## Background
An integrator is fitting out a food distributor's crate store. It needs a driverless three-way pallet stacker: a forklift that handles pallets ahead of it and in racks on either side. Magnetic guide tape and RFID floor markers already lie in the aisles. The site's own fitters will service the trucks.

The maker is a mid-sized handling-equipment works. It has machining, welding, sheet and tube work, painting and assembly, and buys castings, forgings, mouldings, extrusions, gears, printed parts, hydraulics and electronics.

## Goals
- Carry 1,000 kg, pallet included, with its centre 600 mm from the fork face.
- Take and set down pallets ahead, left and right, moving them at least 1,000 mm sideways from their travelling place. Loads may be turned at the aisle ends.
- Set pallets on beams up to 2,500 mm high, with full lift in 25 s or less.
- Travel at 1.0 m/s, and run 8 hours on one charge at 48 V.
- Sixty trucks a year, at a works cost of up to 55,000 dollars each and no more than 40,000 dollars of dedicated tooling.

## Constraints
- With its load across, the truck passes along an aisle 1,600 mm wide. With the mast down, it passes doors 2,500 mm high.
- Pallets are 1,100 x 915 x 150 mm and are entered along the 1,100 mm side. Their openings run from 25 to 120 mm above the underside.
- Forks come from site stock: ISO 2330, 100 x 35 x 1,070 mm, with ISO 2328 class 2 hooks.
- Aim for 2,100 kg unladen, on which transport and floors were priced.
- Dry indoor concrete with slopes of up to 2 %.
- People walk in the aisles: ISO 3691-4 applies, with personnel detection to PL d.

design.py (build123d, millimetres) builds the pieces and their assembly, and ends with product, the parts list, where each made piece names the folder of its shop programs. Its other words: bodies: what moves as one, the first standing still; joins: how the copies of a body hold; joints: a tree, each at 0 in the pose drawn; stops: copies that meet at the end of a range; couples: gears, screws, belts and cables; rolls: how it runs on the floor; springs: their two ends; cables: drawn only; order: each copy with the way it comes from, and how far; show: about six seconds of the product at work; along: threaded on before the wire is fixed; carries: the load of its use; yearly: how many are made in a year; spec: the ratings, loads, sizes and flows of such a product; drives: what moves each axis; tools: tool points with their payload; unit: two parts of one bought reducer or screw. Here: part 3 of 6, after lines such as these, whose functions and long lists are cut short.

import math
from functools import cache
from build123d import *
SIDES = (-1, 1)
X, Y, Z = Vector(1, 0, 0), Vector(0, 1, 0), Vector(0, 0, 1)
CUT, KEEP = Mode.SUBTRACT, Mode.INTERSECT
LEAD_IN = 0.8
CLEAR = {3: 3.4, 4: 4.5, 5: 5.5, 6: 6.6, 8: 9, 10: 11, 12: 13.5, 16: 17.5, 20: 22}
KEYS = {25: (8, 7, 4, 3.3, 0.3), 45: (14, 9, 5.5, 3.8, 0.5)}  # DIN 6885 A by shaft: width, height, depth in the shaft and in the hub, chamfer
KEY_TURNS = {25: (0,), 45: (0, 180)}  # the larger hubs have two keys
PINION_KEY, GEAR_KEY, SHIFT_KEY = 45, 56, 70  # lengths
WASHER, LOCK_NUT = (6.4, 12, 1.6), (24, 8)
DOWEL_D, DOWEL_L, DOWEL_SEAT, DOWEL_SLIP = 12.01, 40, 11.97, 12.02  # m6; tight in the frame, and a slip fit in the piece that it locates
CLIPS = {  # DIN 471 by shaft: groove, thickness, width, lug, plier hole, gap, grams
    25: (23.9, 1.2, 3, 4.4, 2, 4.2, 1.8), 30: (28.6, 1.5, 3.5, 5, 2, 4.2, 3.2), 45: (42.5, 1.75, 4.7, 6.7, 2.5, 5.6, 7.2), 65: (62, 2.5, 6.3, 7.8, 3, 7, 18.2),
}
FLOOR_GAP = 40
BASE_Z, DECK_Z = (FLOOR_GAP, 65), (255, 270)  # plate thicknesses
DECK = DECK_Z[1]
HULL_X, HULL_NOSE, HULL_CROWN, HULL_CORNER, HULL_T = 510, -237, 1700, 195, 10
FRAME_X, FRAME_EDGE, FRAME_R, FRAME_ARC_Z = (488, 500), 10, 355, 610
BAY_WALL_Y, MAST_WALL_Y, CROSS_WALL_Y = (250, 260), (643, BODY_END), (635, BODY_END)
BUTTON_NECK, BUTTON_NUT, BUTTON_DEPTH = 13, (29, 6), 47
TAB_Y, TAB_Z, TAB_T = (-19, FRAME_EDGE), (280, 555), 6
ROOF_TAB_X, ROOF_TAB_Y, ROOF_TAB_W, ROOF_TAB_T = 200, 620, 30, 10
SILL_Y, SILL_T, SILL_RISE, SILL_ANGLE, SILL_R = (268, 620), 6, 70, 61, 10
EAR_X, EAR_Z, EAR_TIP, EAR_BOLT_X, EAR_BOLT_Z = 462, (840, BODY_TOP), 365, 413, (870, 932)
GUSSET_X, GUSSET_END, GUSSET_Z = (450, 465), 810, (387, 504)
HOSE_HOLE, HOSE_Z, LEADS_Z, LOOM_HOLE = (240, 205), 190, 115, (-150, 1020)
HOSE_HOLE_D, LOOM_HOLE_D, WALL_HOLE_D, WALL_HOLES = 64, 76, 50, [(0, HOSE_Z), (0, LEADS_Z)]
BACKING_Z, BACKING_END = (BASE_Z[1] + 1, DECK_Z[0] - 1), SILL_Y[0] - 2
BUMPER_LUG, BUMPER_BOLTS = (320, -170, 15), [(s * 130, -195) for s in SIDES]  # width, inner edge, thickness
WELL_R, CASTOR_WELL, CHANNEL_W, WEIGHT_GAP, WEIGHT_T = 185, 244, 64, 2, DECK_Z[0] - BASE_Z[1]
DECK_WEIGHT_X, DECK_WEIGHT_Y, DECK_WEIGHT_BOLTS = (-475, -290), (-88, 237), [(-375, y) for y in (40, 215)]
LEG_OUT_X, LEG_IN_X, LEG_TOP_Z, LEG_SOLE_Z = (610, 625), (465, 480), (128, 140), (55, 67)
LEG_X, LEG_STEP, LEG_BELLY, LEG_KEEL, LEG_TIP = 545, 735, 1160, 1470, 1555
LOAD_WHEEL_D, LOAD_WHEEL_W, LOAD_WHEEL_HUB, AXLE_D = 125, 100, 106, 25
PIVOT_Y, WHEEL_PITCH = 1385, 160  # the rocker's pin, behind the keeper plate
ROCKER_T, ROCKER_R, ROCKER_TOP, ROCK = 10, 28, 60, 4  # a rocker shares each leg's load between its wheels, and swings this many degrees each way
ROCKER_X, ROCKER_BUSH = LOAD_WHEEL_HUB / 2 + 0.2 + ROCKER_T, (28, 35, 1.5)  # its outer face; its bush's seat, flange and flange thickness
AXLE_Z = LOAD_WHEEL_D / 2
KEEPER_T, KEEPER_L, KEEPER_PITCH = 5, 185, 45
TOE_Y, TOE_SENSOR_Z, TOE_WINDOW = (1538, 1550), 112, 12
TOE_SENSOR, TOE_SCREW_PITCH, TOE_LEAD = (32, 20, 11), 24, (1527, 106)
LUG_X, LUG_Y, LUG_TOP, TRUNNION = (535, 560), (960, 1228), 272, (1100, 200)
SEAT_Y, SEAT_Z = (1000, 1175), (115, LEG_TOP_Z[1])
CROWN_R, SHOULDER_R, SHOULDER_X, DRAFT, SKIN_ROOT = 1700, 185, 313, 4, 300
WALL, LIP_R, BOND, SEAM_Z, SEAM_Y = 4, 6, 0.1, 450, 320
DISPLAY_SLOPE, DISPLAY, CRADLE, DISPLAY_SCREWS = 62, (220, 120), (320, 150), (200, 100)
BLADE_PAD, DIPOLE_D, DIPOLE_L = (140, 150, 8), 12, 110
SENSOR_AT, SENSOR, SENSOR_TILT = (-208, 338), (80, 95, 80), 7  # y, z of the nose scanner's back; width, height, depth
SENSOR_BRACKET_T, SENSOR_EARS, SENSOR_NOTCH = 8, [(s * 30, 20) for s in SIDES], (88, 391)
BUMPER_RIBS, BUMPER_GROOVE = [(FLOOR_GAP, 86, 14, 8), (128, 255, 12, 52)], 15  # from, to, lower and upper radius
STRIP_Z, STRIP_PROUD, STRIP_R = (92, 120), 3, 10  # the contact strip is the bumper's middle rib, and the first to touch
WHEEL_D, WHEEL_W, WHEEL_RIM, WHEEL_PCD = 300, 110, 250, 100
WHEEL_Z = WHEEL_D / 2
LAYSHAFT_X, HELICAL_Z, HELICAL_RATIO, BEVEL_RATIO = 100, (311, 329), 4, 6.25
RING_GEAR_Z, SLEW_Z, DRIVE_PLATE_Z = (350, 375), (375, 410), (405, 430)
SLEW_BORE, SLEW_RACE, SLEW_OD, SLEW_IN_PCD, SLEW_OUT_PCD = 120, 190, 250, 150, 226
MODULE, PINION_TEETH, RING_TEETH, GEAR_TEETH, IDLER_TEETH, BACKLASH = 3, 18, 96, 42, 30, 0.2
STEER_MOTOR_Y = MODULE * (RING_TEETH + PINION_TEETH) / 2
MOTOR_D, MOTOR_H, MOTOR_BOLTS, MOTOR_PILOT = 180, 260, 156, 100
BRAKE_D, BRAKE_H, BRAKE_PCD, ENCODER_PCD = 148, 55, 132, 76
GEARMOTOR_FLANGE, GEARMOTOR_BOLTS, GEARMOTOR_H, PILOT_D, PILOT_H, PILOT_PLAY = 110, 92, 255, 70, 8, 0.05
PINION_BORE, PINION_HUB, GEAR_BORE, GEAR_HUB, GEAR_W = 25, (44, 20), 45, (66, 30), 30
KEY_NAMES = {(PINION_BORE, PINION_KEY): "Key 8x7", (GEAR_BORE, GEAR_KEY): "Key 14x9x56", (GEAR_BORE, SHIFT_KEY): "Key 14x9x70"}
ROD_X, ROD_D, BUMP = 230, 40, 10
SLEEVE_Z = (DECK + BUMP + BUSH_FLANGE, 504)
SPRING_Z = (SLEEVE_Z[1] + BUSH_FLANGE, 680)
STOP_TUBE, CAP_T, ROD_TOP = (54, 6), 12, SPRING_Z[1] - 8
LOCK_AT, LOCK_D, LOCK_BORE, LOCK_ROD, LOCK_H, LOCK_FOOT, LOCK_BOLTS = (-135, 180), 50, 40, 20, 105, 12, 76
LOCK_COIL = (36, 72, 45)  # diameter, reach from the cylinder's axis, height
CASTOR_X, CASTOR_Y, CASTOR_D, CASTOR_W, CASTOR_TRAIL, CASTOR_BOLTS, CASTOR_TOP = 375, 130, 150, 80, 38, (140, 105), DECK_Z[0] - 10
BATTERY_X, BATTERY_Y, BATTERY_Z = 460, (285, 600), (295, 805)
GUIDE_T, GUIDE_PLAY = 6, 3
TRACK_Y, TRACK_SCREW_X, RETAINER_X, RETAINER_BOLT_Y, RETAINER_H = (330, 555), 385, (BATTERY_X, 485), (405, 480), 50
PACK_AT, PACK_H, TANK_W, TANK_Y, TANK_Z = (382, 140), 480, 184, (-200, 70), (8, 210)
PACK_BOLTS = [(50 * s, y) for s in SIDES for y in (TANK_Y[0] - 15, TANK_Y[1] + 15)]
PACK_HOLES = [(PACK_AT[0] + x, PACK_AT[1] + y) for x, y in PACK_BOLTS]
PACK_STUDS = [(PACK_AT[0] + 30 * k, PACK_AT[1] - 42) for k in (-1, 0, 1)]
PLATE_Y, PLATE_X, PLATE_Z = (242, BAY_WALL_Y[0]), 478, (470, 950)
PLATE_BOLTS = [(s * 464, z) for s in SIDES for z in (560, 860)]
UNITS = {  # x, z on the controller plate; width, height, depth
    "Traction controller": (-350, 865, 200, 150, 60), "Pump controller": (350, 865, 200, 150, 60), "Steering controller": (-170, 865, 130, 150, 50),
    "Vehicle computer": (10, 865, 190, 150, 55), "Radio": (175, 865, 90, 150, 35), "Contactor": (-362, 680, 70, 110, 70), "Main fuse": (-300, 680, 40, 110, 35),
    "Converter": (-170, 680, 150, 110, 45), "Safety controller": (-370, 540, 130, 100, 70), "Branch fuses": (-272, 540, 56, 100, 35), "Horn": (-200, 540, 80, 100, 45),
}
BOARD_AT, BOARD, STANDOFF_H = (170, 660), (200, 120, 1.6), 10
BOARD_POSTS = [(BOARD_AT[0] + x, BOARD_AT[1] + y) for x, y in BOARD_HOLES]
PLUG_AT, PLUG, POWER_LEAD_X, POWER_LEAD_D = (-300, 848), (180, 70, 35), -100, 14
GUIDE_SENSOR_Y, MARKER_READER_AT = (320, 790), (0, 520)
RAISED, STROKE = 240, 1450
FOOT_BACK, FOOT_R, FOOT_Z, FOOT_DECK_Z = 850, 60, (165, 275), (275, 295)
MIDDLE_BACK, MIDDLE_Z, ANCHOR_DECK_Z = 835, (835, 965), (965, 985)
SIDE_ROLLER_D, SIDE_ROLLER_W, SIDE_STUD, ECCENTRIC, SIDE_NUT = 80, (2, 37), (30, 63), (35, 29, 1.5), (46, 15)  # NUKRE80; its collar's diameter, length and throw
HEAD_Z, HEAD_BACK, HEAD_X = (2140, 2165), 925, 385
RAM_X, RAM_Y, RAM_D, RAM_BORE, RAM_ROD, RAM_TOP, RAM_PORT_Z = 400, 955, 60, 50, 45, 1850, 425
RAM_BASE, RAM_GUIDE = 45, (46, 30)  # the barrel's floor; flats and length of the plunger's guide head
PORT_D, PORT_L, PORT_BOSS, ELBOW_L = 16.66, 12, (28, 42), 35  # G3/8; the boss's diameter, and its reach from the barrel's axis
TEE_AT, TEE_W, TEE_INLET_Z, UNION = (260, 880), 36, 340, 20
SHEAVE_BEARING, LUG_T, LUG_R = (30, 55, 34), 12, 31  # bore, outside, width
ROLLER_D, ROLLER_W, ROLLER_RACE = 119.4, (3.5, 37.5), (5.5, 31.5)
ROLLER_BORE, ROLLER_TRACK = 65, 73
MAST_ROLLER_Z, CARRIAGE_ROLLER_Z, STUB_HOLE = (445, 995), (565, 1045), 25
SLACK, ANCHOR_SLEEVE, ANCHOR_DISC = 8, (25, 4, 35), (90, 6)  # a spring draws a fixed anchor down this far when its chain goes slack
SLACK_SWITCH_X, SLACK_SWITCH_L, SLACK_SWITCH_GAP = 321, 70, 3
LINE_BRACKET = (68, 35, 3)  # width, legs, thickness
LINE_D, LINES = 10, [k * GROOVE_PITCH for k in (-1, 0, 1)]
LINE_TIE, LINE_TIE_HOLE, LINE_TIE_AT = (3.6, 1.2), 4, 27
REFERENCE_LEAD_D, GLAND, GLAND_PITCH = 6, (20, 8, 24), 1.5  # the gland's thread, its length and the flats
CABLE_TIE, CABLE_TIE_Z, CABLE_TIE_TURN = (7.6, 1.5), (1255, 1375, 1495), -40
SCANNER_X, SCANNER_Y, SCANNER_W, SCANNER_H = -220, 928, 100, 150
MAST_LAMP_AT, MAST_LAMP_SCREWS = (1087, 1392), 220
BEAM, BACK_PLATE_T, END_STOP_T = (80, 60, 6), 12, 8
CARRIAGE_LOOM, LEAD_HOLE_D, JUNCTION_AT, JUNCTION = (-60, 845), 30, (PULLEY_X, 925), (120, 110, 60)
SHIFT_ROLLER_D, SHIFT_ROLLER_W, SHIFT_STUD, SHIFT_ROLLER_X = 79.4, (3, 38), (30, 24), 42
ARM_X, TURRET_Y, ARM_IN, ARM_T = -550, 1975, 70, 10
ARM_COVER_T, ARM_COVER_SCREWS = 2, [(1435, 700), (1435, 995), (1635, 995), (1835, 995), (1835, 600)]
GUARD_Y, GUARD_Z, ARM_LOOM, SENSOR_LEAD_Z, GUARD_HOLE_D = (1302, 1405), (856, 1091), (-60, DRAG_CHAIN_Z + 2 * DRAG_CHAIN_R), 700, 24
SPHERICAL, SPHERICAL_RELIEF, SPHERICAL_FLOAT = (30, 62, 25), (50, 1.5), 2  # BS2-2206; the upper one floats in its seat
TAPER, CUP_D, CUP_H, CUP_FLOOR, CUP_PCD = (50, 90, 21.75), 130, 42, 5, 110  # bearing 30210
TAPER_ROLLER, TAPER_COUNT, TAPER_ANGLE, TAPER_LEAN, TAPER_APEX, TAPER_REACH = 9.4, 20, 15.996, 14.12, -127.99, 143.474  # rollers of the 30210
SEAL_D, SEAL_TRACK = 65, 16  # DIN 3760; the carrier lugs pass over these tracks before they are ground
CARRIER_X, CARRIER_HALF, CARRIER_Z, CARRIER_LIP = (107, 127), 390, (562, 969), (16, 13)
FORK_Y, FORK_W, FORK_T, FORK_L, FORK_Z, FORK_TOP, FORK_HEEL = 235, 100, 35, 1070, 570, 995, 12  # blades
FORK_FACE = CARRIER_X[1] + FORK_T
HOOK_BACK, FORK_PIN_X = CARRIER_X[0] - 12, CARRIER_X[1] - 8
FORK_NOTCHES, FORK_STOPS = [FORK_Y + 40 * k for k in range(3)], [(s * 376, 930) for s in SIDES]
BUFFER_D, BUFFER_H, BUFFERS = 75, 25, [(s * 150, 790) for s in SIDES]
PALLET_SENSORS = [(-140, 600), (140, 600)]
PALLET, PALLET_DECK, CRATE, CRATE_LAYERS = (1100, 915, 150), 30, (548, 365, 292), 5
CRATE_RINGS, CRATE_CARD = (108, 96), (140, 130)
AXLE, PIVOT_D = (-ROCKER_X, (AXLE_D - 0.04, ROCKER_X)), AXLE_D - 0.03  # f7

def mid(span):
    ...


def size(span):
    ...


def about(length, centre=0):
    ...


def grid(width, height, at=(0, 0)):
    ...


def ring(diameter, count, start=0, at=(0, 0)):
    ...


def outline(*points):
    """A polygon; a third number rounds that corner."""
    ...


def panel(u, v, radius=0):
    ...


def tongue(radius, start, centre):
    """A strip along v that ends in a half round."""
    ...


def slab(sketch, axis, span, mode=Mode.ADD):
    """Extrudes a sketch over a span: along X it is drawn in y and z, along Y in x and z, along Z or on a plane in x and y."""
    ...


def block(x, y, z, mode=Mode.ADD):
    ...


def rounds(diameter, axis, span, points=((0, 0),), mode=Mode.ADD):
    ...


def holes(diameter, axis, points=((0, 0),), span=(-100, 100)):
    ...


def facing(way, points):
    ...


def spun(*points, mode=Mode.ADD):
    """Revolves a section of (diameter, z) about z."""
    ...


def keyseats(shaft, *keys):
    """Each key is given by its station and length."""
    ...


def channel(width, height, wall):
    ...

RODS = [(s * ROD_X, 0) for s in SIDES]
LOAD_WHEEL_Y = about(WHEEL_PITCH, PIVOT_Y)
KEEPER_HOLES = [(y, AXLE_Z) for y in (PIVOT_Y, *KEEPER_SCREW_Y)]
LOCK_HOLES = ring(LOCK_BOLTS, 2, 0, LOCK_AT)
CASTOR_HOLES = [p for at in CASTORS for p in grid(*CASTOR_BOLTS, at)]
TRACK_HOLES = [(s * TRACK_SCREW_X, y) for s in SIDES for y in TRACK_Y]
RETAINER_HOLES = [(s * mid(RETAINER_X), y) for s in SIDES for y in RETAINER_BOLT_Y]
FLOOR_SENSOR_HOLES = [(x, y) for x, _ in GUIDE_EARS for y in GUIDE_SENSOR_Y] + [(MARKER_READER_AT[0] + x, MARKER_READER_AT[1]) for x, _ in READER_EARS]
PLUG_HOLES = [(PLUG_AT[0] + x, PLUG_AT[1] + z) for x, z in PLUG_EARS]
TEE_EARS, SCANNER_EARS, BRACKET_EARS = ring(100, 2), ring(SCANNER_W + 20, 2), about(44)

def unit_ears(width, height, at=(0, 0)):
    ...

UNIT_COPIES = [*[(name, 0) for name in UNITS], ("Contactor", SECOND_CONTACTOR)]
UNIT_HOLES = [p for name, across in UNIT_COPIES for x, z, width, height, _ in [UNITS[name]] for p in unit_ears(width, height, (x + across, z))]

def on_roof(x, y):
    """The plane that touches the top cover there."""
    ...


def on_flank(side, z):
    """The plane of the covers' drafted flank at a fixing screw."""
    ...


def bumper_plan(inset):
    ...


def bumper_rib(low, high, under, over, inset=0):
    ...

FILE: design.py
def make_fork_carrier():
    half = size(CARRIER_X) / 2
    lip, deep = CARRIER_LIP
    with BuildPart() as carrier:
        slab(panel(about(2 * CARRIER_HALF), CARRIER_Z, 6), X, (-half, half))
        for z in ((CARRIER_Z[0], CARRIER_Z[0] + deep), (CARRIER_Z[1] - deep, CARRIER_Z[1])):
            block((-half, half - lip), about(2 * CARRIER_HALF), z, CUT)  # ISO 2328 hook lips
        with BuildSketch(Plane.YZ):
            with Locations(*[(s * FORK_Y, 815) for s in SIDES]):
                SlotOverall(130, 76, rotation=90)
            with Locations(*[(s * y, CARRIER_Z[1]) for s in SIDES for y in FORK_NOTCHES]):
                Rectangle(20, 24)  # notches for the forks' lock screws
        extrude(amount=half, both=True, mode=CUT)
        holes(18, X, PALLET_SENSORS)
        holes(12, X, BUFFERS)
        holes(10, X, FORK_STOPS)
    return carrier.part


# ---------------------------------------------------------------- bought parts
SCREW_HEADS = {  # across, high
    "ISO4762": {3: (5.5, 3), 4: (7, 4), 5: (8.5, 5), 6: (10, 6), 8: (13, 8), 10: (16, 10)},
    "ISO4017": {8: (13, 5.3), 10: (16, 6.4), 12: (18, 7.5), 16: (24, 10), 20: (30, 12.5)},
    "ISO7380": {6: (10.5, 3.3), 8: (14, 4.4)},
    "TAPPING": {4.2: (8, 3.5)},
}

GROMMETS = {  # hole, wall
    "Deck grommet": (HOSE_HOLE_D, size(DECK_Z)), "Loom grommet": (LOOM_HOLE_D, size(MAST_WALL_Y)), "Wall grommet": (WALL_HOLE_D, size(CROSS_WALL_Y)),
    "Carriage grommet": (LEAD_HOLE_D, BACK_PLATE_T), "Arm grommet": (LEAD_HOLE_D, ARM_T), "Guard grommet": (GUARD_HOLE_D, ARM_COVER_T),
}


def hexagon(flats):
    return outline(*ring(flats / math.cos(math.pi / 6), 6))


def make_screw(standard, thread, length):
    across, high = SCREW_HEADS[standard][thread]
    with BuildPart() as screw:
        rounds(thread, Z, (-length, 0))
        if standard == "ISO4017":
            slab(hexagon(across), Z, (0, high))
        else:
            spun((0, 0), (across, 0), (across, high / 3), (across if standard == "ISO4762" else 0.6 * across, high), (0, high))
            slab(hexagon(0.45 * across), Z, (high / 2, high), CUT)
    return screw.part


def make_washer():
    bore, outside, thick = WASHER
    with BuildPart() as washer:
        spun((bore, 0), (outside, 0), (outside, thick), (bore, thick))
    return washer.part


def make_grommet(hole, wall):
    near, far = about(wall)
    with BuildPart() as grommet:
        spun((hole - 6, near - 3, 1), (hole + 6, near - 3, 1), (hole + 6, near), (hole, near), (hole, far), (hole + 6, far), (hole + 6, far + 3, 1), (hole - 6, far + 3, 1))
    return grommet.part


def make_cable_gland():
    thread, length, flats = GLAND
    with BuildPart() as gland:
        spun((0, -length), (thread, -length), (thread, 26, 6), (0, 26))
        for span in ((0, 4), (8, 18)):
            slab(hexagon(flats), Z, span)
        holes(REFERENCE_LEAD_D, Z)
    return gland.part


TIED_LEAD = ((RAM_D + REFERENCE_LEAD_D) / 2, 0)


def make_cable_tie():
    """It goes round the cylinder and the lead."""
    (width, thick), turn = CABLE_TIE, math.acos((RAM_D - REFERENCE_LEAD_D) / (RAM_D + REFERENCE_LEAD_D))
    with BuildPart() as tie:
        for grow, mode in ((thick, Mode.ADD), (0, CUT)):
            circles = ((0, RAM_D / 2 + grow, -1), (TIED_LEAD[0], REFERENCE_LEAD_D / 2 + grow, 1))
            with BuildSketch():
                with BuildLine():
                    arcs = [ThreePointArc((x + r * math.cos(turn), r * math.sin(turn)), (x + s * r, 0), (x + r * math.cos(turn), -r * math.sin(turn))) for x, r, s in circles]
                    for end in (0, 1):
                        Line(*[arc @ end for arc in arcs])
                make_face()
            extrude(amount=width / 2, both=True, mode=mode)
        block(about(10), (RAM_D / 2 + 0.5, RAM_D / 2 + 8), about(width + 5))  # head
    return tie.part


def make_line_tie():
    """It goes round a line, and through the leg of its bracket."""
    (width, thick), back = LINE_TIE, -LINE_D / 2 - LINE_BRACKET[2]
    with BuildPart() as tie:
        for grow, mode in ((thick, Mode.ADD), (0, CUT)):
            slab(tongue(LINE_D / 2 + grow, back - grow, 0), Z, about(width), mode)
        block(about(6), (back - 5, back), about(width + 3))  # head
    return tie.part


def make_anchor_nut():
    with BuildPart() as nut:
        slab(hexagon(24), Z, (0, 14.8))
        rounds(22, Z, (14.8, 19.6))
        holes(16, Z)
    return nut.part


def make_thin_nut(thread, flats, high):
    with BuildPart() as nut:
        slab(hexagon(flats), Z, (0, high))
        holes(thread, Z)
    return nut.part


def make_dowel():
    with BuildPart() as dowel:
        spun((0, 0), (DOWEL_D - 1.3, 0), (DOWEL_D, 2.5), (DOWEL_D, DOWEL_L, 1), (0, DOWEL_L))
    return dowel.part


def make_set_screw(thread, length):
    with BuildPart() as screw:
        spun((0, 0), (thread, 0), (thread, 0.1 * thread - length), (0.8 * thread, -length), (0, -length))
        slab(hexagon(thread / 2), Z, (-thread, 0), CUT)
    return screw.part


def make_circlip(shaft):
    groove, thick, wide, lug, hole, gap, _ = CLIPS[shaft]
    inner, across = groove / 2, gap / 2 + hole
    with BuildPart() as clip:
        with BuildSketch() as flat:
            with Locations((0, 0.2 * wide)):
                Circle(inner + 0.8 * wide)  # off centre: the ring thins toward its lugs
            with Locations(*[(s * across, -0.6 * inner) for s in SIDES]):
                Rectangle(2 * hole, inner + lug, align=(Align.CENTER, Align.MAX))
            Circle(inner + lug, mode=KEEP)
            Circle(inner, mode=CUT)
            Rectangle(gap, inner + 2 * lug, align=(Align.CENTER, Align.MAX), mode=CUT)
            fillet(flat.vertices(), 0.15 * wide)
            with Locations(*[(s * across, -math.sqrt((inner + lug - hole) ** 2 - across**2)) for s in SIDES]):
                Circle(hole / 2, mode=CUT)
        extrude(amount=thick)
    return clip.part


def make_key(shaft, length):
    width, height, *_, edge = KEYS[shaft]
    with BuildPart() as key:
        with BuildSketch():
            SlotOverall(length, width)
        extrude(amount=height)
        chamfer(key.edges().filter_by(Axis.Z, reverse=True), edge)
    return key.part


def race(diameter, span):
    a, b = about(size(span) / 2, mid(span))
    return [(diameter, span[0]), (diameter, a), (diameter + 6, a), (diameter + 6, b), (diameter, b), (diameter, span[1])]


def make_inner_ring(bore, track, span, length=None):
    low, high = length or span
    with BuildPart() as inner:
        spun((bore, low), (track, low), *race(track, span)[1:-1], (track, high), (bore, high))
    return inner.part


def make_mast_roller_hub():
    (groove, thick, *_), (near, far), seat = CLIPS[ROLLER_BORE], ROLLER_RACE, ROLLER_BORE - 0.02
    with BuildPart() as hub:
        spun((0, -12), (STUB_HOLE - 0.4, -12), (STUB_HOLE - 0.4, 0), (ROLLER_TRACK - 1, 0), (ROLLER_TRACK - 1, near), (seat, near), (seat, far),
             (groove, far), (groove, far + thick + 0.1), (seat, far + thick + 0.1), (seat, ROLLER_W[1]), (0, ROLLER_W[1]))
    return hub.part


def make_side_roller():
    with BuildPart() as roller:
        spun(*race(47.1, SIDE_ROLLER_W), *[(SIDE_ROLLER_D, z, 1) for z in reversed(SIDE_ROLLER_W)])
    return roller.part


def make_side_roller_stud():
    """Turned by its socket, the eccentric collar sets the roller against its track; the nut then locks it."""
    (diameter, length), (collar, long, throw), top = SIDE_STUD, ECCENTRIC, SIDE_ROLLER_W[1]
    with BuildPart() as stud:
        spun((0, -length), (diameter, -length), (diameter, 0), (47, 0), *race(47, SIDE_ROLLER_W)[1:], (0, top))
        rounds(collar - PILOT_PLAY, Z, (-long, 0), [(-throw, 0)])
        for span in ((top - 10, top), (-length, 10 - length)):
            slab(hexagon(14), Z, span, CUT)
    return stud.part


def make_mast_roller():
    with BuildPart() as roller:
        spun((84, ROLLER_W[0]), (84, ROLLER_RACE[0]), *race(ROLLER_TRACK + 0.1, ROLLER_RACE), (84, ROLLER_RACE[1]), (84, ROLLER_W[1]), (ROLLER_D, ROLLER_W[1], 4), (ROLLER_D, ROLLER_W[0], 4))
    return roller.part


def make_sheave_bearing_outer():
    _, outside, width = SHEAVE_BEARING
    with BuildPart() as outer:
        spun(*race(41.1, about(width)), (outside, width / 2), (outside, -width / 2))
        block(about(2 * outside), about(2 * outside), about(width - 1), KEEP)
    return outer.part


def make_shift_bearing_outer():
    _, outside, width = SPHERICAL
    with BuildPart() as outer:
        spun(*race(42.1, (0, width)), (outside, width, 1), (outside, 0, 1))
    return outer.part


def make_shift_roller():
    with BuildPart() as roller:
        spun(*race(50.1, SHIFT_ROLLER_W), *[(SHIFT_ROLLER_D, z, 1) for z in reversed(SHIFT_ROLLER_W)])
    return roller.part


def make_shift_roller_stud():
    diameter, length = SHIFT_STUD
    with BuildPart() as stud:
        spun((0, -length), (diameter, -length), (diameter, 0), (50, 0), *race(50, SHIFT_ROLLER_W)[1:], (0, SHIFT_ROLLER_W[1]))
        slab(hexagon(14), Z, (SHIFT_ROLLER_W[1] - 10, SHIFT_ROLLER_W[1]), CUT)
    return stud.part


def make_taper_cup():
    low, high = (0.08 + 2 * (z - TAPER_APEX) * math.tan(math.radians(TAPER_ANGLE)) for z in (0, 17))
    with BuildPart() as cup:
        spun((low, 0), (TAPER[1], 0, 1.5), (TAPER[1], 17), (high, 17))
    return cup.part


def make_taper_cone():
    bore, outside, back = TAPER
    width, half = 20, math.radians(TAPER_ANGLE - TAPER_LEAN)
    low, high, long = back - 0.87 * width, back - 0.19 * width, 0.68 * width
    small, large = (2 * (z - TAPER_APEX) * math.tan(math.radians(TAPER_LEAN) - half) + 0.1 for z in (low, high))
    cage, flare = (bore + outside) / 4 + 0.2 * TAPER_ROLLER, 0.41 * width * math.tan(math.radians(TAPER_LEAN))
    front_rib, back_rib = small + 0.24 * TAPER_ROLLER, large + 0.7 * TAPER_ROLLER
    with BuildPart() as cone:
        with Locations((0, 0, mid((low, high)))):
            for inset, mode in ((0, Mode.ADD), (0.12 * TAPER_ROLLER, CUT)):
                Cone(cage - flare - inset, cage + flare - inset, 0.82 * width, mode=mode)
        with Locations(*[Rot(0, 0, 360 * k / TAPER_COUNT) * Pos(0, 0, TAPER_APEX) * Rot(0, TAPER_LEAN, 0) * Pos(0, 0, TAPER_REACH) for k in range(TAPER_COUNT)]):
            Cone(*[reach * math.tan(half) for reach in about(long, TAPER_REACH)], long)
        spun((bore, back - width), (front_rib, back - width), (front_rib, low), (small, low), (large, high), (back_rib, high), (back_rib, back), (bore, back, 1.5))
    return cone.part


def make_shaft_seal():
    with BuildPart() as seal:
        spun((TAPER[1], 0), (TAPER[1], 10), (SEAL_D + 4, 10), (SEAL_D, 4), (SEAL_D, 2), (SEAL_D + 5, 2), (SEAL_D + 8, 8), (TAPER[1] - 4, 8), (TAPER[1] - 4, 0))
    return seal.part


def make_load_wheel():
    with BuildPart() as wheel:
        spun(*race(38.1, about(LOAD_WHEEL_W)), (LOAD_WHEEL_D, LOAD_WHEEL_W / 2, 5), (LOAD_WHEEL_D, -LOAD_WHEEL_W / 2, 5))
    return wheel.part


def make_rocker_bush():
    (seat, flange, thick), bore = ROCKER_BUSH, AXLE_D + 0.03
    with BuildPart() as bush:
        spun((bore, -ROCKER_T), (seat - 0.6, -ROCKER_T), (seat + 0.05, LEAD_IN - ROCKER_T), (seat + 0.05, 0), (flange, 0), (flange, thick), (bore, thick))
    return bush.part


def make_castor_plate():
    with BuildPart() as plate:
        slab(panel(about(175), about(140), 12), Z, (CASTOR_TOP, DECK_Z[0]))
        spun((0, 225), *race(60, (225, CASTOR_TOP)), (0, CASTOR_TOP))
        holes(CLEAR[10], Z, grid(*CASTOR_BOLTS), (0, DECK))
    return plate.part


def make_castor_fork():
    axle = (CASTOR_TRAIL, CASTOR_D / 2)
    with BuildPart() as fork:
        spun((0, 212), (0, 224), (60.1, 224), *race(60.1, (225, CASTOR_TOP))[1:-1], (60.1, CASTOR_TOP - 2), (104, CASTOR_TOP - 2), (104, 212))
        block(about(CASTOR_W + 22), about(72), (212, 222))
        for s in SIDES:
            slab(outline((-36, 213), (axle[0] - 22, axle[1] - 18, 12), (axle[0] + 22, axle[1] - 18, 12), (36, 213)), X, about(8, s * (CASTOR_W / 2 + 7)))
        rounds(20, X, about(CASTOR_W + 26), [axle])
    return fork.part


def make_castor_wheel():
    tread, hub = CASTOR_W / 2, CASTOR_W / 2 + 2.8
    with BuildPart() as wheel:
        spun((20.1, -hub), (50, -hub), (50, -tread), (CASTOR_D, -tread, 6), (CASTOR_D, tread, 6), (50, tread), (50, hub), (20.1, hub))
    return wheel.part


def make_drive_wheel():
    half = WHEEL_W / 2
    with BuildPart() as wheel:
        spun((60, 0), (WHEEL_RIM - 30, 0), (WHEEL_RIM - 20, -half), (WHEEL_D, -half, 12), (WHEEL_D, half, 12), (WHEEL_RIM - 20, half), (WHEEL_RIM - 30, 15), (60, 15))
        holes(CLEAR[12], Z, ring(WHEEL_PCD, 5))
    return wheel.part


def make_gearbox_case():
    axle, lay = [(0, WHEEL_Z)], [(LAYSHAFT_X, 0)]
    with BuildPart() as case:
        rounds(190, X, (62, 132), axle)
        rounds(100, X, (32, 62), axle)
        slab(panel((62, 132), about(110), 20), Z, (WHEEL_Z, 304))
        rounds(176, Z, (304, 336), lay)
        rounds(180, Z, (304, RING_GEAR_Z[0]))
        rounds(SLEW_BORE, Z, (RING_GEAR_Z[0], SLEW_Z[0] + 6))  # pilot for the ring gear and slewing ring
        holes(170, X, axle, (68, 120))
        holes(50.1, X, axle, (0, 70))
        holes(22.1, Z, lay, (WHEEL_Z, HELICAL_Z[0]))
        holes(163, Z, lay, about(size(HELICAL_Z) + 0.2, mid(HELICAL_Z)))
        holes(43, Z, span=about(size(HELICAL_Z) + 0.2, mid(HELICAL_Z)))
        holes(32.1, Z, span=(HELICAL_Z[0], SLEW_Z[1]))
        holes(10, Z, ring(SLEW_IN_PCD, 8), (332, RING_GEAR_Z[0]))
    return case.part


def make_gearbox_output():
    with BuildPart() as shaft:
        spun((0, 2), (60, 2), (60, 15), (130, 15), (130, 31.8), (50, 31.8), (50, 68.2), (162, 68.2), (162, 86), (0, 86))
        holes(12, Z, ring(WHEEL_PCD, 5), (0, 32))
    return shaft.part


def make_gearbox_layshaft():
    with BuildPart() as shaft:
        spun((0, 205), (20, 205), (26, 231), (22, 231), (22, HELICAL_Z[0]), (159.8, HELICAL_Z[0]), (159.8, HELICAL_Z[1]), (0, HELICAL_Z[1]))
    return shaft.part


def make_gearbox_input():
    with BuildPart() as pinion:
        spun((0, HELICAL_Z[0]), (39.8, HELICAL_Z[0]), (39.8, HELICAL_Z[1]), (32, HELICAL_Z[1]), (32, 390), (0, 390))
        slab(hexagon(17.2), Z, (359, 390), CUT)  # splined socket, whose play takes up that of the pilots
    return pinion.part


def make_slewing_inner_ring():
    top = SLEW_Z[1] - 2
    with BuildPart() as inner:
        spun((SLEW_BORE, SLEW_Z[0]), *race(SLEW_RACE - 6, SLEW_Z)[:-1], (SLEW_RACE - 6, top), (SLEW_BORE, top))
        holes(CLEAR[10], Z, ring(SLEW_IN_PCD, 8), SLEW_Z)
        holes(17.5, Z, ring(SLEW_IN_PCD, 8), (top - 12, top))
    return inner.part


def make_slewing_outer_ring():
    low = SLEW_Z[0] + 2
    with BuildPart() as outer:
        spun((SLEW_RACE - 5.9, low), *race(SLEW_RACE - 5.9, SLEW_Z)[1:], *[(SLEW_OD - PILOT_PLAY, z) for z in (SLEW_Z[1], low)])
        holes(10, Z, ring(SLEW_OUT_PCD, 8, 22.5), SLEW_Z)
    return outer.part


def make_traction_stator():
    with BuildPart() as motor:
        slab(panel(about(MOTOR_D + 4), about(MOTOR_D + 4), 14), Z, (0, 12))
        spun((0, -6), (MOTOR_PILOT - PILOT_PLAY, -6, 1), (MOTOR_PILOT - PILOT_PLAY, 0), (MOTOR_D, 0), (MOTOR_D, 45), (MOTOR_D - 8, 45), (MOTOR_D - 8, MOTOR_H - 40), (MOTOR_D, MOTOR_H - 40), (MOTOR_D, MOTOR_H, 8), (0, MOTOR_H))
        block((-120, -80), about(80), (170, 230))  # terminal box
        holes(101, Z, span=(39.9, MOTOR_H - 39.9))
        holes(25.1, Z, span=(-6, MOTOR_H))
        holes(CLEAR[10], Z, grid(MOTOR_BOLTS, MOTOR_BOLTS))
        holes(6, Z, ring(BRAKE_PCD, 3, 90), (MOTOR_H - 18, MOTOR_H))
    return motor.part


def make_traction_rotor():
    with BuildPart() as rotor:
        spun((0, -40), (25, -40), (25, 40), (100, 40), (100, MOTOR_H - 40), (25, MOTOR_H - 40), (25, MOTOR_H), (0, MOTOR_H))
        slab(hexagon(17), Z, (-70, MOTOR_H + 25))  # splined ends
        rounds(12, Z, (MOTOR_H, MOTOR_H + BRAKE_H + 15))
    return rotor.part


def make_brake_body():
    with BuildPart() as body:
        spun((43, 10), (BRAKE_D, 10), (BRAKE_D, BRAKE_H, 2), (43, BRAKE_H))
        rounds(11, Z, (0, 10), ring(BRAKE_PCD, 3, 90))
        holes(6.4, Z, ring(BRAKE_PCD, 3, 90))
        holes(4, Z, ring(ENCODER_PCD, 2), (BRAKE_H - 10, BRAKE_H))
    return body.part


def make_brake_disc():
    with BuildPart() as disc:
        spun((0, 0.05), (119, 0.05), (119, 9.95), (42, 9.95), (42, 25), (0, 25))
        slab(hexagon(17), Z, (0, 25), CUT)
    return disc.part


def make_motor_encoder():
    with BuildPart() as encoder:
        spun((12.5, 0), (88, 0), (88, 3), (58, 3), (58, 35, 4), (0, 35), (0, 18), (12.5, 18))
        holes(CLEAR[4], Z, ring(ENCODER_PCD, 2))
    return encoder.part


def make_suspension_lock():
    """A valve joins the two sides of its piston. Without current it is shut, and the drive wheel stays where it stands.
    A switch in the outer end of the valve's coil shows that it is shut."""
    coil, reach, height = LOCK_COIL
    with BuildPart() as barrel:
        slab(panel(about(LOCK_BOLTS + 24), about(LOCK_D + 2), 10), Z, (0, LOCK_FOOT))
        rounds(LOCK_D, Z, (0, LOCK_H))
        rounds(coil, Y, (-reach, 0), [(0, height)])
        holes(LOCK_BORE, Z, span=about(2 * BUMP + 24, LOCK_H / 2 + BUMP))
        holes(LOCK_ROD + 0.1, Z, span=(3, LOCK_H))
        holes(CLEAR[10], Z, ring(LOCK_BOLTS, 2))
    return barrel.part


def make_suspension_lock_rod():
    foot = DECK - DRIVE_PLATE_Z[0]
    with BuildPart() as rod:
        rounds(LOCK_ROD, Z, (foot + BUMP + 5, 0))
        rounds(LOCK_BORE - 0.1, Z, about(20, foot + LOCK_H / 2 + BUMP))
        holes(12, Z, span=(-25, 0))
    return rod.part


def make_gearmotor():
    """The flange's face lies on z = 0, and the shaft points to +z."""
    with BuildPart() as case:
        slab(panel(about(GEARMOTOR_FLANGE), about(GEARMOTOR_FLANGE), 8), Z, (-10, 0))
        spun((0, PILOT_H), (PILOT_D - PILOT_PLAY, PILOT_H, 1), (PILOT_D - PILOT_PLAY, 0), (104, 0), (104, -100, 3), (86, -100), (86, -215), (92, -215), (92, -GEARMOTOR_H, 6), (0, -GEARMOTOR_H))
        rounds(24, Y, (0, 62), [(0, -190)])  # keyed M23 socket
        spun((0, -60), *race(35.1, (-60, PILOT_H)), (0, PILOT_H), mode=CUT)
        holes(CLEAR[8], Z, grid(GEARMOTOR_BOLTS, GEARMOTOR_BOLTS))
    return case.part


def make_gearmotor_shaft(shoulder):
    groove, thick, *_ = CLIPS[PINION_BORE]
    end = shoulder + PINION_HUB[1] + GEAR_W
    with BuildPart() as shaft:
        spun((0, -59), (35, -59), *race(35, (-60, PILOT_H))[1:-1], (35, shoulder), (PINION_BORE, shoulder), (PINION_BORE, end), (groove, end), (groove, end + thick + 0.1),
             (PINION_BORE, end + thick + 0.1), (PINION_BORE, end + 4), (0, end + 4))
        keyseats(PINION_BORE, (mid((shoulder, end)), PINION_KEY))
    return shaft.part


def make_lift_barrel():
    """A plunger cylinder: its only seal is in the gland, so the oil fills the whole bore and lifts the plunger by its full section."""
    length, port = RAM_TOP - FOOT_DECK_Z[1], [(0, RAM_PORT_Z - FOOT_DECK_Z[1])]
    with BuildPart() as barrel:
        rounds(RAM_D, Z, (0, length))
        rounds(PORT_BOSS[0], Y, (-PORT_BOSS[1], 0), port)
        holes(RAM_BORE, Z, span=(RAM_BASE, RAM_BASE + STROKE + RAM_GUIDE[1]))
        holes(RAM_ROD + 0.1, Z, span=(RAM_BASE, length))
        block(about(10), about(RAM_BORE - 2), (RAM_BASE - 5, RAM_BASE), CUT)  # this groove leads the oil under the seated plunger
        holes(PORT_D, Y, port, (-PORT_BOSS[1], 0))
        holes(12, Z, span=(0, 20))
    return barrel.part


def make_lift_rod():
    length, (flats, long) = HEAD_Z[0] - FOOT_DECK_Z[1] - RAM_BASE - RAISED, RAM_GUIDE
    with BuildPart() as rod:
        slab(hexagon(flats), Z, (-length, long - length))  # the oil passes the guide head's six flats, wherever it stands
        rounds(RAM_BORE - 0.1, Z, (-length, 0), mode=KEEP)
        rounds(RAM_ROD, Z, (-length, 0))
        holes(12, Z, span=(-25, 0))
    return rod.part


def make_pipe_elbow():
    rise = RAM_Y - PORT_BOSS[1] - TEE_AT[1]
    with BuildPart() as elbow:
        rounds(PORT_D, Z, (-PORT_L, rise))
        slab(hexagon(22), Z, (0, 14))
        block(about(20), about(19), about(20, rise))
        rounds(16, X, (0, ELBOW_L), [(0, rise)])
        slab(Pos(0, rise) * hexagon(22), X, (ELBOW_L - 16, ELBOW_L))
        holes(9, Z, span=(-PORT_L, rise + 5))
        holes(8, X, [(0, rise)], (0, ELBOW_L))
    return elbow.part


def make_chain_anchor(stud):
    with BuildPart() as anchor:
        block(about(28), about(22), (0, 45))
        for x in (-7, 0, 7):
            block(about(4, x), about(22), (22, 45), CUT)
        rounds(6, X, about(32), [(0, 34)])
        rounds(16, Z, (-stud, 0))
    return anchor.part


def make_power_pack():
    with BuildPart() as pack:
        slab(panel(about(TANK_W), (TANK_Y[0] - 27, TANK_Y[1] + 27), 30), Z, (0, TANK_Z[0]))
        slab(panel(about(TANK_W), TANK_Y, 15), Z, TANK_Z)  # the cylinders draw 4.6 of its 10 litres
        rounds(44, Z, (TANK_Z[1], TANK_Z[1] + 25), [(0, TANK_Y[0] + 40)])  # filler and breather
        block(about(140), about(130), (TANK_Z[1], 270))  # manifold with the pump, filter, check and relief valves
        spun((0, 270), (140, 270), (140, PACK_H, 12), (0, PACK_H))  # motor
        rounds(38, Y, (-115, -65), [(0, 240)])  # coil of the lowering valve
        rounds(24, X, (-90, -70), [(25, 240)])  # G3/8 port
        rounds(12, Z, (PACK_H, PACK_H + 18), [(x - PACK_AT[0], y - PACK_AT[1]) for x, y in PACK_STUDS])
        holes(CLEAR[8], Z, PACK_BOLTS)
    return pack.part


def make_oil_tee():
    outlet, inlet = RAM_PORT_Z - FOOT_DECK_Z[1], TEE_INLET_Z - FOOT_DECK_Z[1]
    with BuildPart() as tee:
        slab(panel(about(118), about(TEE_W), 5), Z, (0, 6))
        slab(panel(about(TEE_W), about(TEE_W), 3), Z, (6, outlet + TEE_W / 2))
        slab(Pos(0, outlet) * hexagon(22), X, about(TEE_W + 2 * UNION))
        slab(Pos(0, inlet) * hexagon(22), Y, (-TEE_W / 2 - UNION, 0))
        holes(CLEAR[6], Z, TEE_EARS)
    return tee.part


def make_battery():
    width, height = size(BATTERY_Y), size(BATTERY_Z)
    cells = [((i - 5.5) * 75, s * 76) for i in range(12) for s in SIDES]
    with BuildPart() as battery:
        block(about(2 * BATTERY_X), about(width), (0, height))
        block(about(2 * BATTERY_X - 12), about(width - 10), (height - 60, height), CUT)
        block(about(2 * BATTERY_X - 12), about(width), (height - 45, height), CUT)
        holes(25, X, [(s * 90, height - 24) for s in SIDES], about(2 * BATTERY_X))  # lifting holes
        rounds(30, Z, (height - 60, height - 42), cells)  # filler caps
        with Locations(*[((i - 5) * 75, s * 76 + (-1) ** i * 42, height - 54) for i in range(11) for s in SIDES]):
            Box(95, 20, 12)  # cell links
    return battery.part


def make_roller_track():
    high = BATTERY_Z[0] - DECK
    with BuildPart() as track:
        slab(channel(44, high - 4, 3), X, about(2 * BATTERY_X))
        rounds(20, Y, about(40), [((k - 4) * 110, high - 10) for k in range(9)])
        holes(CLEAR[8], Z, ring(2 * TRACK_SCREW_X, 2))
    return track.part


def make_unit(width, height, depth):
    """A cased electric unit on its base plate, with a keyed socket on its face."""
    with BuildPart() as unit:
        slab(panel(about(width), about(height), 4), Z, (0, 6))
        slab(panel(about(width - 4), about(height - 30), 6), Z, (6, depth))
        chamfer(unit.edges().group_by(Axis.Z)[-1], 3)
        block(about(min(width - 14, 50)), about(20), (depth, depth + 12))
        block(about(8), (10, 13), (depth, depth + 12))
        if width >= 200:
            rounds(14, Z, (depth, depth + 12), [((k - 2) * 36, -38) for k in range(5)])  # B+, U, V, W, B-
        holes(CLEAR[5], Z, unit_ears(width, height))
    return unit.part


def make_eared_box(width, height, depth, ears, screw):
    with BuildPart() as case:
        slab(panel(about(width), about(height), 5), Z, (0, depth))
        holes(CLEAR[screw], Z, ears)
        holes(2.2 * screw, Z, ears, (6, depth))
    return case.part


def make_standoff():
    with BuildPart() as post:
        slab(hexagon(7), Z, (0, STANDOFF_H))
        rounds(4, Z, (-6, 0))
        holes(4, Z, span=(2, STANDOFF_H))
    return post.part


def make_obstacle_sensor():
    """Its back lies on z = 0, and its window is low."""
    width, height, depth = SENSOR
    low, axis = -height / 2, [(0, depth - width / 2)]
    with BuildPart() as sensor:
        slab(tongue(width / 2, 0, depth - width / 2), Y, (-5, height / 2))
        chamfer(sensor.edges().group_by(Axis.Y)[-1], 4)
        rounds(width - 16, Y, (low, 0), axis)  # window
        rounds(width - 8, Y, (low, low + 8), axis)
        block(about(40), (low, 0), (0, 16))
        holes(5, Z, SENSOR_EARS, (0, 10))
    return sensor.part


def make_load_scanner():
    """It hangs under the foot deck, and looks along +y between the rails, just over the legs."""
    with BuildPart() as scanner:
        slab(panel(about(SCANNER_W + 36), about(SCANNER_W), 6), Z, (-6, 0))
        slab(panel(about(SCANNER_W), about(SCANNER_W), 12), Z, (-100, -6))
        spun((0, -100), (94, -100), (76, -SCANNER_H, 4), (0, -SCANNER_H))  # window
        block(about(50), (-SCANNER_W / 2, 0), (-SCANNER_H, -100))  # its spine, with the plug
        holes(CLEAR[6], Z, SCANNER_EARS)
    return scanner.part


def make_dipole():
    with BuildPart() as dipole:
        spun((0, 0), (DIPOLE_D, 0), (DIPOLE_D, DIPOLE_L, 2), (0, DIPOLE_L))
    return dipole.part


def make_photocell():
    with BuildPart() as cell:
        slab(hexagon(24), Z, (0, 4))
        rounds(18, Z, (-24, 7))
    return cell.part


def make_toe_photocell():
    width, height, depth = TOE_SENSOR
    with BuildPart() as cell:
        slab(panel(about(width), about(height), 2), Z, (-depth, 0))
        rounds(TOE_WINDOW - 2, Z, (0, 1))  # lens
        holes(3, Z, ring(TOE_SCREW_PITCH, 2))
    return cell.part


SLACK_SWITCH_REACH = size(ANCHOR_DECK_Z) + ANCHOR_SLEEVE[2] - SLACK_SWITCH_GAP


def make_slack_switch():
    with BuildPart() as switch:
        rounds(18, Z, (-SLACK_SWITCH_REACH, SLACK_SWITCH_L - SLACK_SWITCH_REACH))
        slab(hexagon(24), Z, (0, 4))  # its lock nut
    return switch.part


def make_button_body(collar):
    with BuildPart() as body:
        spun((0, -BUTTON_NECK), (22, -BUTTON_NECK), (22, 0), (29.5, 0), (29.5, collar, 1), (0, collar))
        block(about(3), (0, 12.7), (-1.6, 0))  # this lug lies in the hole's notch
    return body.part


def make_button_nut():
    outside, high = BUTTON_NUT
    with BuildPart() as nut:
        spun((22, 0), (outside, 0), (outside, high), (22, high))
        holes(3, Z, ring(outside, 12, 15))
    return nut.part


def make_button_contacts(count):
    """They clip onto the neck after the nut."""
    coupling = (-BUTTON_NECK - 6, -BUTTON_NECK)
    with BuildPart() as contacts:
        slab(panel(about(29.5), about(29.5), 2), Z, coupling)
        block(about(10 * count), about(38), (-BUTTON_DEPTH, coupling[0]))
    return contacts.part


def make_stop_head():
    with BuildPart() as head:
        spun((0, 11), (18, 11), (18, 20), (40, 20, 1.5), (40, 39, 9), (0, 39))
    return head.part


def make_switch_key():
    with BuildPart() as key:
        rounds(18, Z, (9, 11))
        block(about(2), about(8), (11, 24))
        slab(panel(about(24), (22, 42), 7), X, about(2))
    return key.part


def make_door_latch():
    with BuildPart() as latch:
        slab(panel(about(36), about(62), 6), Z, (0, 9))
        slab(panel(about(20), about(46), 4), Z, (5, 9), CUT)
        rounds(8, Z, (-14, 0))
    return latch.part


def make_mast_lamp():
    with BuildPart() as lamp:
        slab(panel((-50, 55), about(250), 12), Z, (0, 6))
        slab(panel((-50, 8), about(195), 10), Z, (6, 26))
        slab(panel((8, 55), about(245), 12), Z, (6, 16))
        holes(CLEAR[6], Z, ring(MAST_LAMP_SCREWS, 2, 90))
    return lamp.part


def make_mast_lamp_lens():
    with BuildPart() as lens:
        slab(panel((12, 52), about(228), 14), Z, (16, 42))
        fillet(lens.edges().group_by(Axis.Z)[-1], 12)
    return lens.part


def make_led_module():
    with BuildPart() as module:
        block(about(40), about(20), (1, 6))
    return module.part


def make_display():
    with BuildPart() as display:
        slab(panel(about(DISPLAY[0]), about(DISPLAY[1]), 8), Z, (0, 4))
        block(about(156), about(90), (3, 4), CUT)
        holes(CLEAR[4], Z, grid(*DISPLAY_SCREWS))
    return display.part


def make_contact_strip():
    rib = bumper_rib(*STRIP_Z, STRIP_R, STRIP_R, -STRIP_PROUD)
    with BuildPart() as strip:
        add(rib)
        slab(bumper_plan(BUMPER_GROOVE), Z, STRIP_Z, CUT)
    return strip.part


def make_fork():
    back, tip, under = CARRIER_X[1], FORK_FACE + FORK_L, FORK_Z - FORK_T
    throat, deep = back - CARRIER_LIP[0] - 1.5, CARRIER_LIP[1] - 1
    low, high, relief = CARRIER_Z[0] - 2, CARRIER_Z[1], 4
    with BuildPart() as fork:
        slab(outline((HOOK_BACK, under, 10), (tip - 500, under), (tip, FORK_Z - 10), (tip, FORK_Z), (FORK_FACE, FORK_Z, FORK_HEEL), (FORK_FACE, FORK_TOP, 10), (HOOK_BACK, FORK_TOP, 10),
                     (HOOK_BACK, high - deep), (throat, high - deep), (throat, high), (back - relief, high), (back - relief, high + 2.5, 1.8), (back, high + 2.5, 1.8),
                     (back, low), (throat, low), (throat, low + deep), (HOOK_BACK, low + deep)), Y, about(FORK_W))
        holes(10, Z, [(FORK_PIN_X, 0)], (high, FORK_TOP))
    return fork.part


def make_rotate_buffer():
    with BuildPart() as buffer:
        spun((0, -18), (12, -18), (12, 0), (BUFFER_D, 0), (BUFFER_D, BUFFER_H, 3), (0, BUFFER_H))
    return buffer.part


def make_pallet():
    length, width, height = PALLET
    with BuildPart() as pallet:
        slab(panel(about(length), about(width), 25), Z, (0, height))
        for s in SIDES:
            block(about(length), about(250, s * (FORK_Y - 20)), (25, height - PALLET_DECK), CUT)
            block(about(280, s * 250), about(width), (25, height - PALLET_DECK), CUT)
    return pallet.part

def make_crate_stack():
    length, width, height = CRATE
    with BuildPart() as crate:
        block(about(length - 24), about(width - 24), (0, height))
        for z in ((0, 22), (140, 150), (height - 40, height - 4)):
            block(about(length), about(width), z)
        for x, y in grid(length - 40, width - 40):
            block(about(40, x), about(40, y), (0, height - 4))
        for diameter, mode in zip(CRATE_RINGS, (Mode.ADD, CUT)):  # round ribs on the long sides
            for s in SIDES:
                rounds(diameter, Y, about(10, s * (width / 2 - 7)), grid(length / 2, 120, (0, 141)), mode)
        for inset, mode in ((0, Mode.ADD), (8, CUT)):  # a card holder on each end
            for s in SIDES:
                block(about(10, s * (length / 2 - 7)), about(CRATE_CARD[0] - 2 * inset), about(CRATE_CARD[1] - 2 * inset, 135), mode)
        block(about(length - 32), about(width - 32), (5, height - 5), CUT)
        block(about(length), about(110), (height - 85, height - 52), CUT)  # hand holes
    with BuildPart() as stack:
        with Locations(*[(0, 0, k * height) for k in range(CRATE_LAYERS)]):
            add(crate.part)
    return stack.part


# ---------------------------------------------------------------- where each copy stands
PLACES = {}
FLIP = Rot(180, 0, 0)


def put(piece, *places):
    """Notes the places of more copies of a piece, and gives their names."""
    known = PLACES.setdefault(piece, [])
    known += places
    return [f"{piece}-{k + 1}" for k in range(len(known) - len(places), len(known))]


def place_of(copy):
    piece, _, number = copy.rpartition("-")
    return PLACES[piece][int(number) - 1]


def pair(x, y=0, z=0, left=Location()):
    """Both sides, -x first; left turns that copy over."""
    return [Pos(-x, y, z) * left, Pos(x, y, z)]


def level(span, x=0):
    return Pos(x, 0, mid(span))


def at_z(z, points, x=0):
    return [(x + u, v, z) for u, v in points]


def at_y(y, points):
    return [(u, y, v) for u, v in points]


def outward(x, points, centre=0):
    return [place for s in SIDES for place in facing(X * s, [(centre + s * x, y, z) for y, z in points])]


def on_wall(x, y, z):
    return Pos(x, y, z) * Plane.XZ.location


def with_washers(*faces):
    return put("Washer M6", *[face.location for face in faces]), put("Button screw M6x12", *[face.offset(WASHER[2]).location for face in faces])


def keys(place, shaft, z, length):
    _, _, depth, *_ = KEYS[shaft]
    seat = Plane(origin=(shaft / 2 - depth, 0, z), x_dir=Z, z_dir=X).location
    return put(KEY_NAMES[shaft, length], *[place * Rot(0, 0, turn) * seat for turn in KEY_TURNS[shaft]])


def meshed(teeth, turn, bearing, mate):
    """The turn of a gear with mate teeth, which lies at that bearing from another."""
    return bearing + 180 - (180 - teeth * (bearing - turn)) / mate


TURN_ROUND, TURN_OVER = Rot(0, 0, 180), Rot(0, 180, 0)

# Chassis
base = put("Base plate", level(BASE_Z))
weights = [copy for piece in ("Nose weight", "Middle weight") for copy in put(piece, *pair(0, 0, BASE_Z[1] + WEIGHT_T / 2, TURN_OVER))]
deck_weight = put("Deck weight", Pos(0, 0, DECK))  # across from the power pack
deck_weight_bolts = put("Bolt M12x35", *facing(-Z, at_z(DECK_Z[0], DECK_WEIGHT_BOLTS)))
backing, bumper_lug = put("Bumper backing", Pos(0, 0, BACKING_Z[0])), put("Bumper lug", Pos(0, 0, DECK_Z[0]))
bumper_bolts = put("Bolt M12x30", *facing(Z, at_z(DECK, BUMPER_BOLTS)))
cross_wall = put("Cross wall", Pos(0, mid(CROSS_WALL_Y)))
deck = put("Deck", level(DECK_Z))
side_frames = put("Side frame", *pair(mid(FRAME_X)))
bay_wall = put("Bay wall", Pos(0, mid(BAY_WALL_Y)))
battery_guides = put("Battery guide", *[Pos(0, y, DECK) for y in about(size(BATTERY_Y) + 2 * GUIDE_PLAY + GUIDE_T, mid(BATTERY_Y))])
mast_wall = put("Mast wall", Pos(0, mid(MAST_WALL_Y)))
TAB_AT = on_flank(1, 0).offset(-WALL - TAB_T / 2).origin
cover_tabs = put("Cover tab", *[Pos(s * TAB_AT.X, TAB_AT.Y) * Rot(0, 0, -s * DRAFT) for s in SIDES])
roof_tabs = put("Roof tab", *[on_roof(s * ROOF_TAB_X, ROOF_TAB_Y).offset(-WALL - 0.07).location for s in SIDES])
sills = put("Sill", *pair(0, mid(SILL_Y), left=TURN_ROUND))
sill_ends = put("Sill end", *[place for y in about(size(SILL_Y) - HULL_T, mid(SILL_Y)) for place in pair(0, y, left=TURN_ROUND)])
ears = put("Mast ear", *pair(0, 0, mid(EAR_Z), TURN_OVER))
gussets = put("Leg gusset", *pair(mid(GUSSET_X)))
outer_legs = put("Outer leg plate", *pair(mid(LEG_OUT_X)))
inner_legs = put("Inner leg plate", *pair(mid(LEG_IN_X)))
leg_tops = put("Leg top", *pair(0, 0, mid(LEG_TOP_Z), TURN_OVER))
leg_soles = put("Leg sole", *pair(LEG_X, 0, mid(LEG_SOLE_Z)))
leg_toes = put("Leg toe", *pair(LEG_X, mid(TOE_Y)))
mast_lugs = put("Mast lug", *pair(mid(LUG_X)))
mast_seats = put("Mast seat", *pair(0, 0, mid(SEAT_Z), TURN_OVER))

# Wheels, and sensors near the floor
AXLES = [(y, AXLE_Z) for y in LOAD_WHEEL_Y]
load_wheels = put("Load wheel", *outward(LEG_X, AXLES))
wheel_sleeves = put("Load wheel bearings", *outward(LEG_X, AXLES))
load_axles = put("Load axle", *outward(LEG_X, AXLES))
ROCKER_FACES = [place for s in SIDES for place in outward(ROCKER_X, [(PIVOT_Y, AXLE_Z)], s * LEG_X)]
rocker_plates = put("Rocker plate", *[Pos((face * Pos(0, 0, -ROCKER_T / 2)).position) for face in ROCKER_FACES])
rocker_bushes = put("Rocker bush", *ROCKER_FACES)
axle_screws = put("Set screw M5x16", *[place for plate in rocker_plates for s in SIDES for place in facing(Y * s, [place_of(plate).position + Y * s * ((WHEEL_PITCH + AXLE[1][0]) / 2 + 16)])])
rocker_pins = put("Rocker pin", *[place * FLIP for place in outward(LEG_OUT_X[1], [(PIVOT_Y, AXLE_Z)])])
keepers = put("Keeper plate", *pair(LEG_OUT_X[1] + KEEPER_T / 2))
keeper_bolts = put("Bolt M8x16", *outward(LEG_OUT_X[1] + KEEPER_T, KEEPER_HOLES))
castor_plates = put("Castor plate", *pair(CASTOR_X, CASTOR_Y))
castor_forks = put("Castor fork", *pair(CASTOR_X, CASTOR_Y))
castor_wheels = put("Castor wheel", *outward(CASTOR_X, [(CASTOR_Y + CASTOR_TRAIL, CASTOR_D / 2)]))
castor_bolts = put("Bolt M10x20", *facing(-Z, at_z(CASTOR_TOP, CASTOR_HOLES)))
floor_sensors = put("Guide sensor", *[Pos(0, y, FLOOR_GAP) * FLIP for y in GUIDE_SENSOR_Y]) + put("Marker reader", Pos(*MARKER_READER_AT, FLOOR_GAP) * FLIP)
floor_sensor_screws = put("Screw M6x16", *facing(-Z, at_z(FLOOR_GAP - 6, FLOOR_SENSOR_HOLES)))
TOES = [Plane(origin=(s * LEG_X, TOE_Y[0], TOE_SENSOR_Z), x_dir=X, z_dir=Y).location for s in SIDES]
toe_sensors = put("Toe photocell", *TOES)
toe_screws = put("Screw M3x20", *[toe * Pos(*p, size(TOE_Y)) for toe in TOES for p in ring(TOE_SCREW_PITCH, 2)])

# Drive unit
PLATE_TOP = DRIVE_PLATE_Z[1]
BRAKE_Z, STEER_SHOULDER = PLATE_TOP + MOTOR_H, PLATE_TOP - mid(RING_GEAR_Z) - GEAR_W / 2 - PINION_HUB[1]
rods = put("Guide rod", *pair(ROD_X, 0, BASE_Z[1]))
rod_bolts = put("Bolt M16x50", *facing(-Z, at_z(FLOOR_GAP, RODS)))
stop_tubes = put("Stop tube", *pair(ROD_X, 0, SPRING_Z[0] + BUMP))
drive_springs = put("Drive spring", *pair(ROD_X, 0, SPRING_Z[0]))
spring_caps = put("Spring cap", *pair(ROD_X, 0, SPRING_Z[1]))
cap_bolts = put("Bolt M16x60", *facing(Z, at_z(SPRING_Z[1] + CAP_T, RODS)))
drive_plate = put("Drive plate", level(DRIVE_PLATE_Z))
lock, lock_rod = put("Suspension lock", Pos(*LOCK_AT, DECK)), put("Suspension lock rod", Pos(*LOCK_AT, DRIVE_PLATE_Z[0]))
lock_screws, lock_bolt = put("Screw M10x25", *facing(Z, at_z(DECK + LOCK_FOOT, LOCK_HOLES))), put("Bolt M12x45", Pos(*LOCK_AT, PLATE_TOP))
sleeves = put("Guide sleeve", *pair(ROD_X, 0, SLEEVE_Z[0]))
bushes = put("Guide bush", *pair(ROD_X, 0, SLEEVE_Z[1]), *[place * FLIP for place in pair(ROD_X, 0, SLEEVE_Z[0])])
slew_outer, slew_inner = put("Slewing outer ring", Location()), put("Slewing inner ring", Location())
slew_outer_screws = put("Screw M10x45", *facing(Z, at_z(PLATE_TOP, ring(SLEW_OUT_PCD, 8, 22.5))))
slew_inner_screws = put("Screw M10x60", *facing(Z, at_z(SLEW_Z[1] - 14, ring(SLEW_IN_PCD, 8))))
ring_gear = put("Ring gear", Pos(0, 0, RING_GEAR_Z[0]))
gear_case, gear_input = put("Gearbox case", Location()), put("Gearbox input pinion", Location())
layshaft = put("Gearbox layshaft", Pos(LAYSHAFT_X, 0))
gear_output, drive_wheel = (put(piece, *facing(X, [(0, 0, WHEEL_Z)])) for piece in ("Gearbox wheel shaft", "Drive wheel"))
wheel_bolts = put("Bolt M12x30", *[place_of(drive_wheel[0]) * Pos(*p) * FLIP for p in ring(WHEEL_PCD, 5)])
stator, rotor = put("Traction stator", Pos(0, 0, PLATE_TOP)), put("Traction rotor", Pos(0, 0, PLATE_TOP))
stator_screws = put("Screw M10x30", *facing(Z, at_z(PLATE_TOP + 12, grid(MOTOR_BOLTS, MOTOR_BOLTS))))
brake, brake_disc = put("Brake body", Pos(0, 0, BRAKE_Z)), put("Brake disc", Pos(0, 0, BRAKE_Z))
brake_screws = put("Screw M6x70", *facing(Z, at_z(BRAKE_Z + BRAKE_H, ring(BRAKE_PCD, 3, 90))))
encoder = put("Motor encoder", Pos(0, 0, BRAKE_Z + BRAKE_H))
encoder_screws = put("Screw M4x8", *facing(Z, at_z(BRAKE_Z + BRAKE_H + 3, ring(ENCODER_PCD, 2))))


def gearmotor(name, flange, shoulder, turn):
    """A gearmotor with its keyed pinion; turn is the pinion's, about +z."""
    shaft = Plane(origin=flange.position, x_dir=X.rotate(Axis.Z, turn), z_dir=flange.z_axis.direction).location
    end = shoulder + PINION_HUB[1] + GEAR_W
    return {"case": put(f"{name} gearmotor", flange), "shaft": put(f"{name} gearmotor shaft", shaft), "pinion": put("Motor pinion", shaft * Pos(0, 0, end) * FLIP),
            "key": keys(shaft, PINION_BORE, mid((shoulder, end)), PINION_KEY), "clip": put("Circlip 25", shaft * Pos(0, 0, end + 0.05)),
            "screws": put("Screw M8x25", *[flange * Pos(x, y, -10) * FLIP for x, y in grid(GEARMOTOR_BOLTS, GEARMOTOR_BOLTS)])}


steer_motor = gearmotor("Steering", Pos(0, STEER_MOTOR_Y, PLATE_TOP) * Rot(0, 0, -90) * FLIP, STEER_SHOULDER, meshed(RING_TEETH, 0, 90, PINION_TEETH))

# Battery, oil and electrics
wall_grommets = put("Wall grommet", *facing(Y, at_y(mid(CROSS_WALL_Y), WALL_HOLES)))
grommets = wall_grommets + put("Deck grommet", *pair(*HOSE_HOLE, mid(DECK_Z))) + put("Loom grommet", *facing(Y, at_y(mid(MAST_WALL_Y), [LOOM_HOLE])))
tracks = put("Roller track", *[Pos(0, y, DECK) for y in TRACK_Y])
track_screws = put("Screw M8x16", *facing(Z, at_z(DECK + 3, TRACK_HOLES)))
battery = put("Battery", Pos(0, mid(BATTERY_Y), BATTERY_Z[0]))
retainers = put("Battery retainer", *pair(mid(RETAINER_X), mid(RETAINER_BOLT_Y), DECK))
retainer_screws = put("Screw M10x60", *facing(Z, at_z(DECK + RETAINER_H, RETAINER_HOLES)))
plug = put("Battery plug", on_wall(PLUG_AT[0], BAY_WALL_Y[1], PLUG_AT[1]) * FLIP)
plug_screws = put("Screw M5x12", *facing(Y, at_y(BAY_WALL_Y[1] + 6, PLUG_HOLES)))
pack = put("Hydraulic power pack", Pos(*PACK_AT, DECK))
pack_screws = put("Screw M8x16", *facing(Z, at_z(DECK + TANK_Z[0], PACK_HOLES)))
controller_plate = put("Controller plate", Pos(0, mid(PLATE_Y)))
plate_bolts = put("Bolt M8x16", *facing(-Y, at_y(PLATE_Y[0], PLATE_BOLTS)))
units = [put(name, on_wall(UNITS[name][0] + across, PLATE_Y[0], UNITS[name][1]))[0] for name, across in UNIT_COPIES]
unit_screws = put("Screw M5x12", *facing(-Y, at_y(PLATE_Y[0] - 6, UNIT_HOLES)))
standoffs = put("Standoff", *facing(-Y, at_y(PLATE_Y[0], BOARD_POSTS)))
BOARD_FACE = PLATE_Y[0] - STANDOFF_H - BOARD[2]
board = put("Distribution board", on_wall(BOARD_AT[0], PLATE_Y[0] - STANDOFF_H, BOARD_AT[1]))
board_screws = put("Screw M4x8", *facing(-Y, at_y(BOARD_FACE, BOARD_POSTS)))
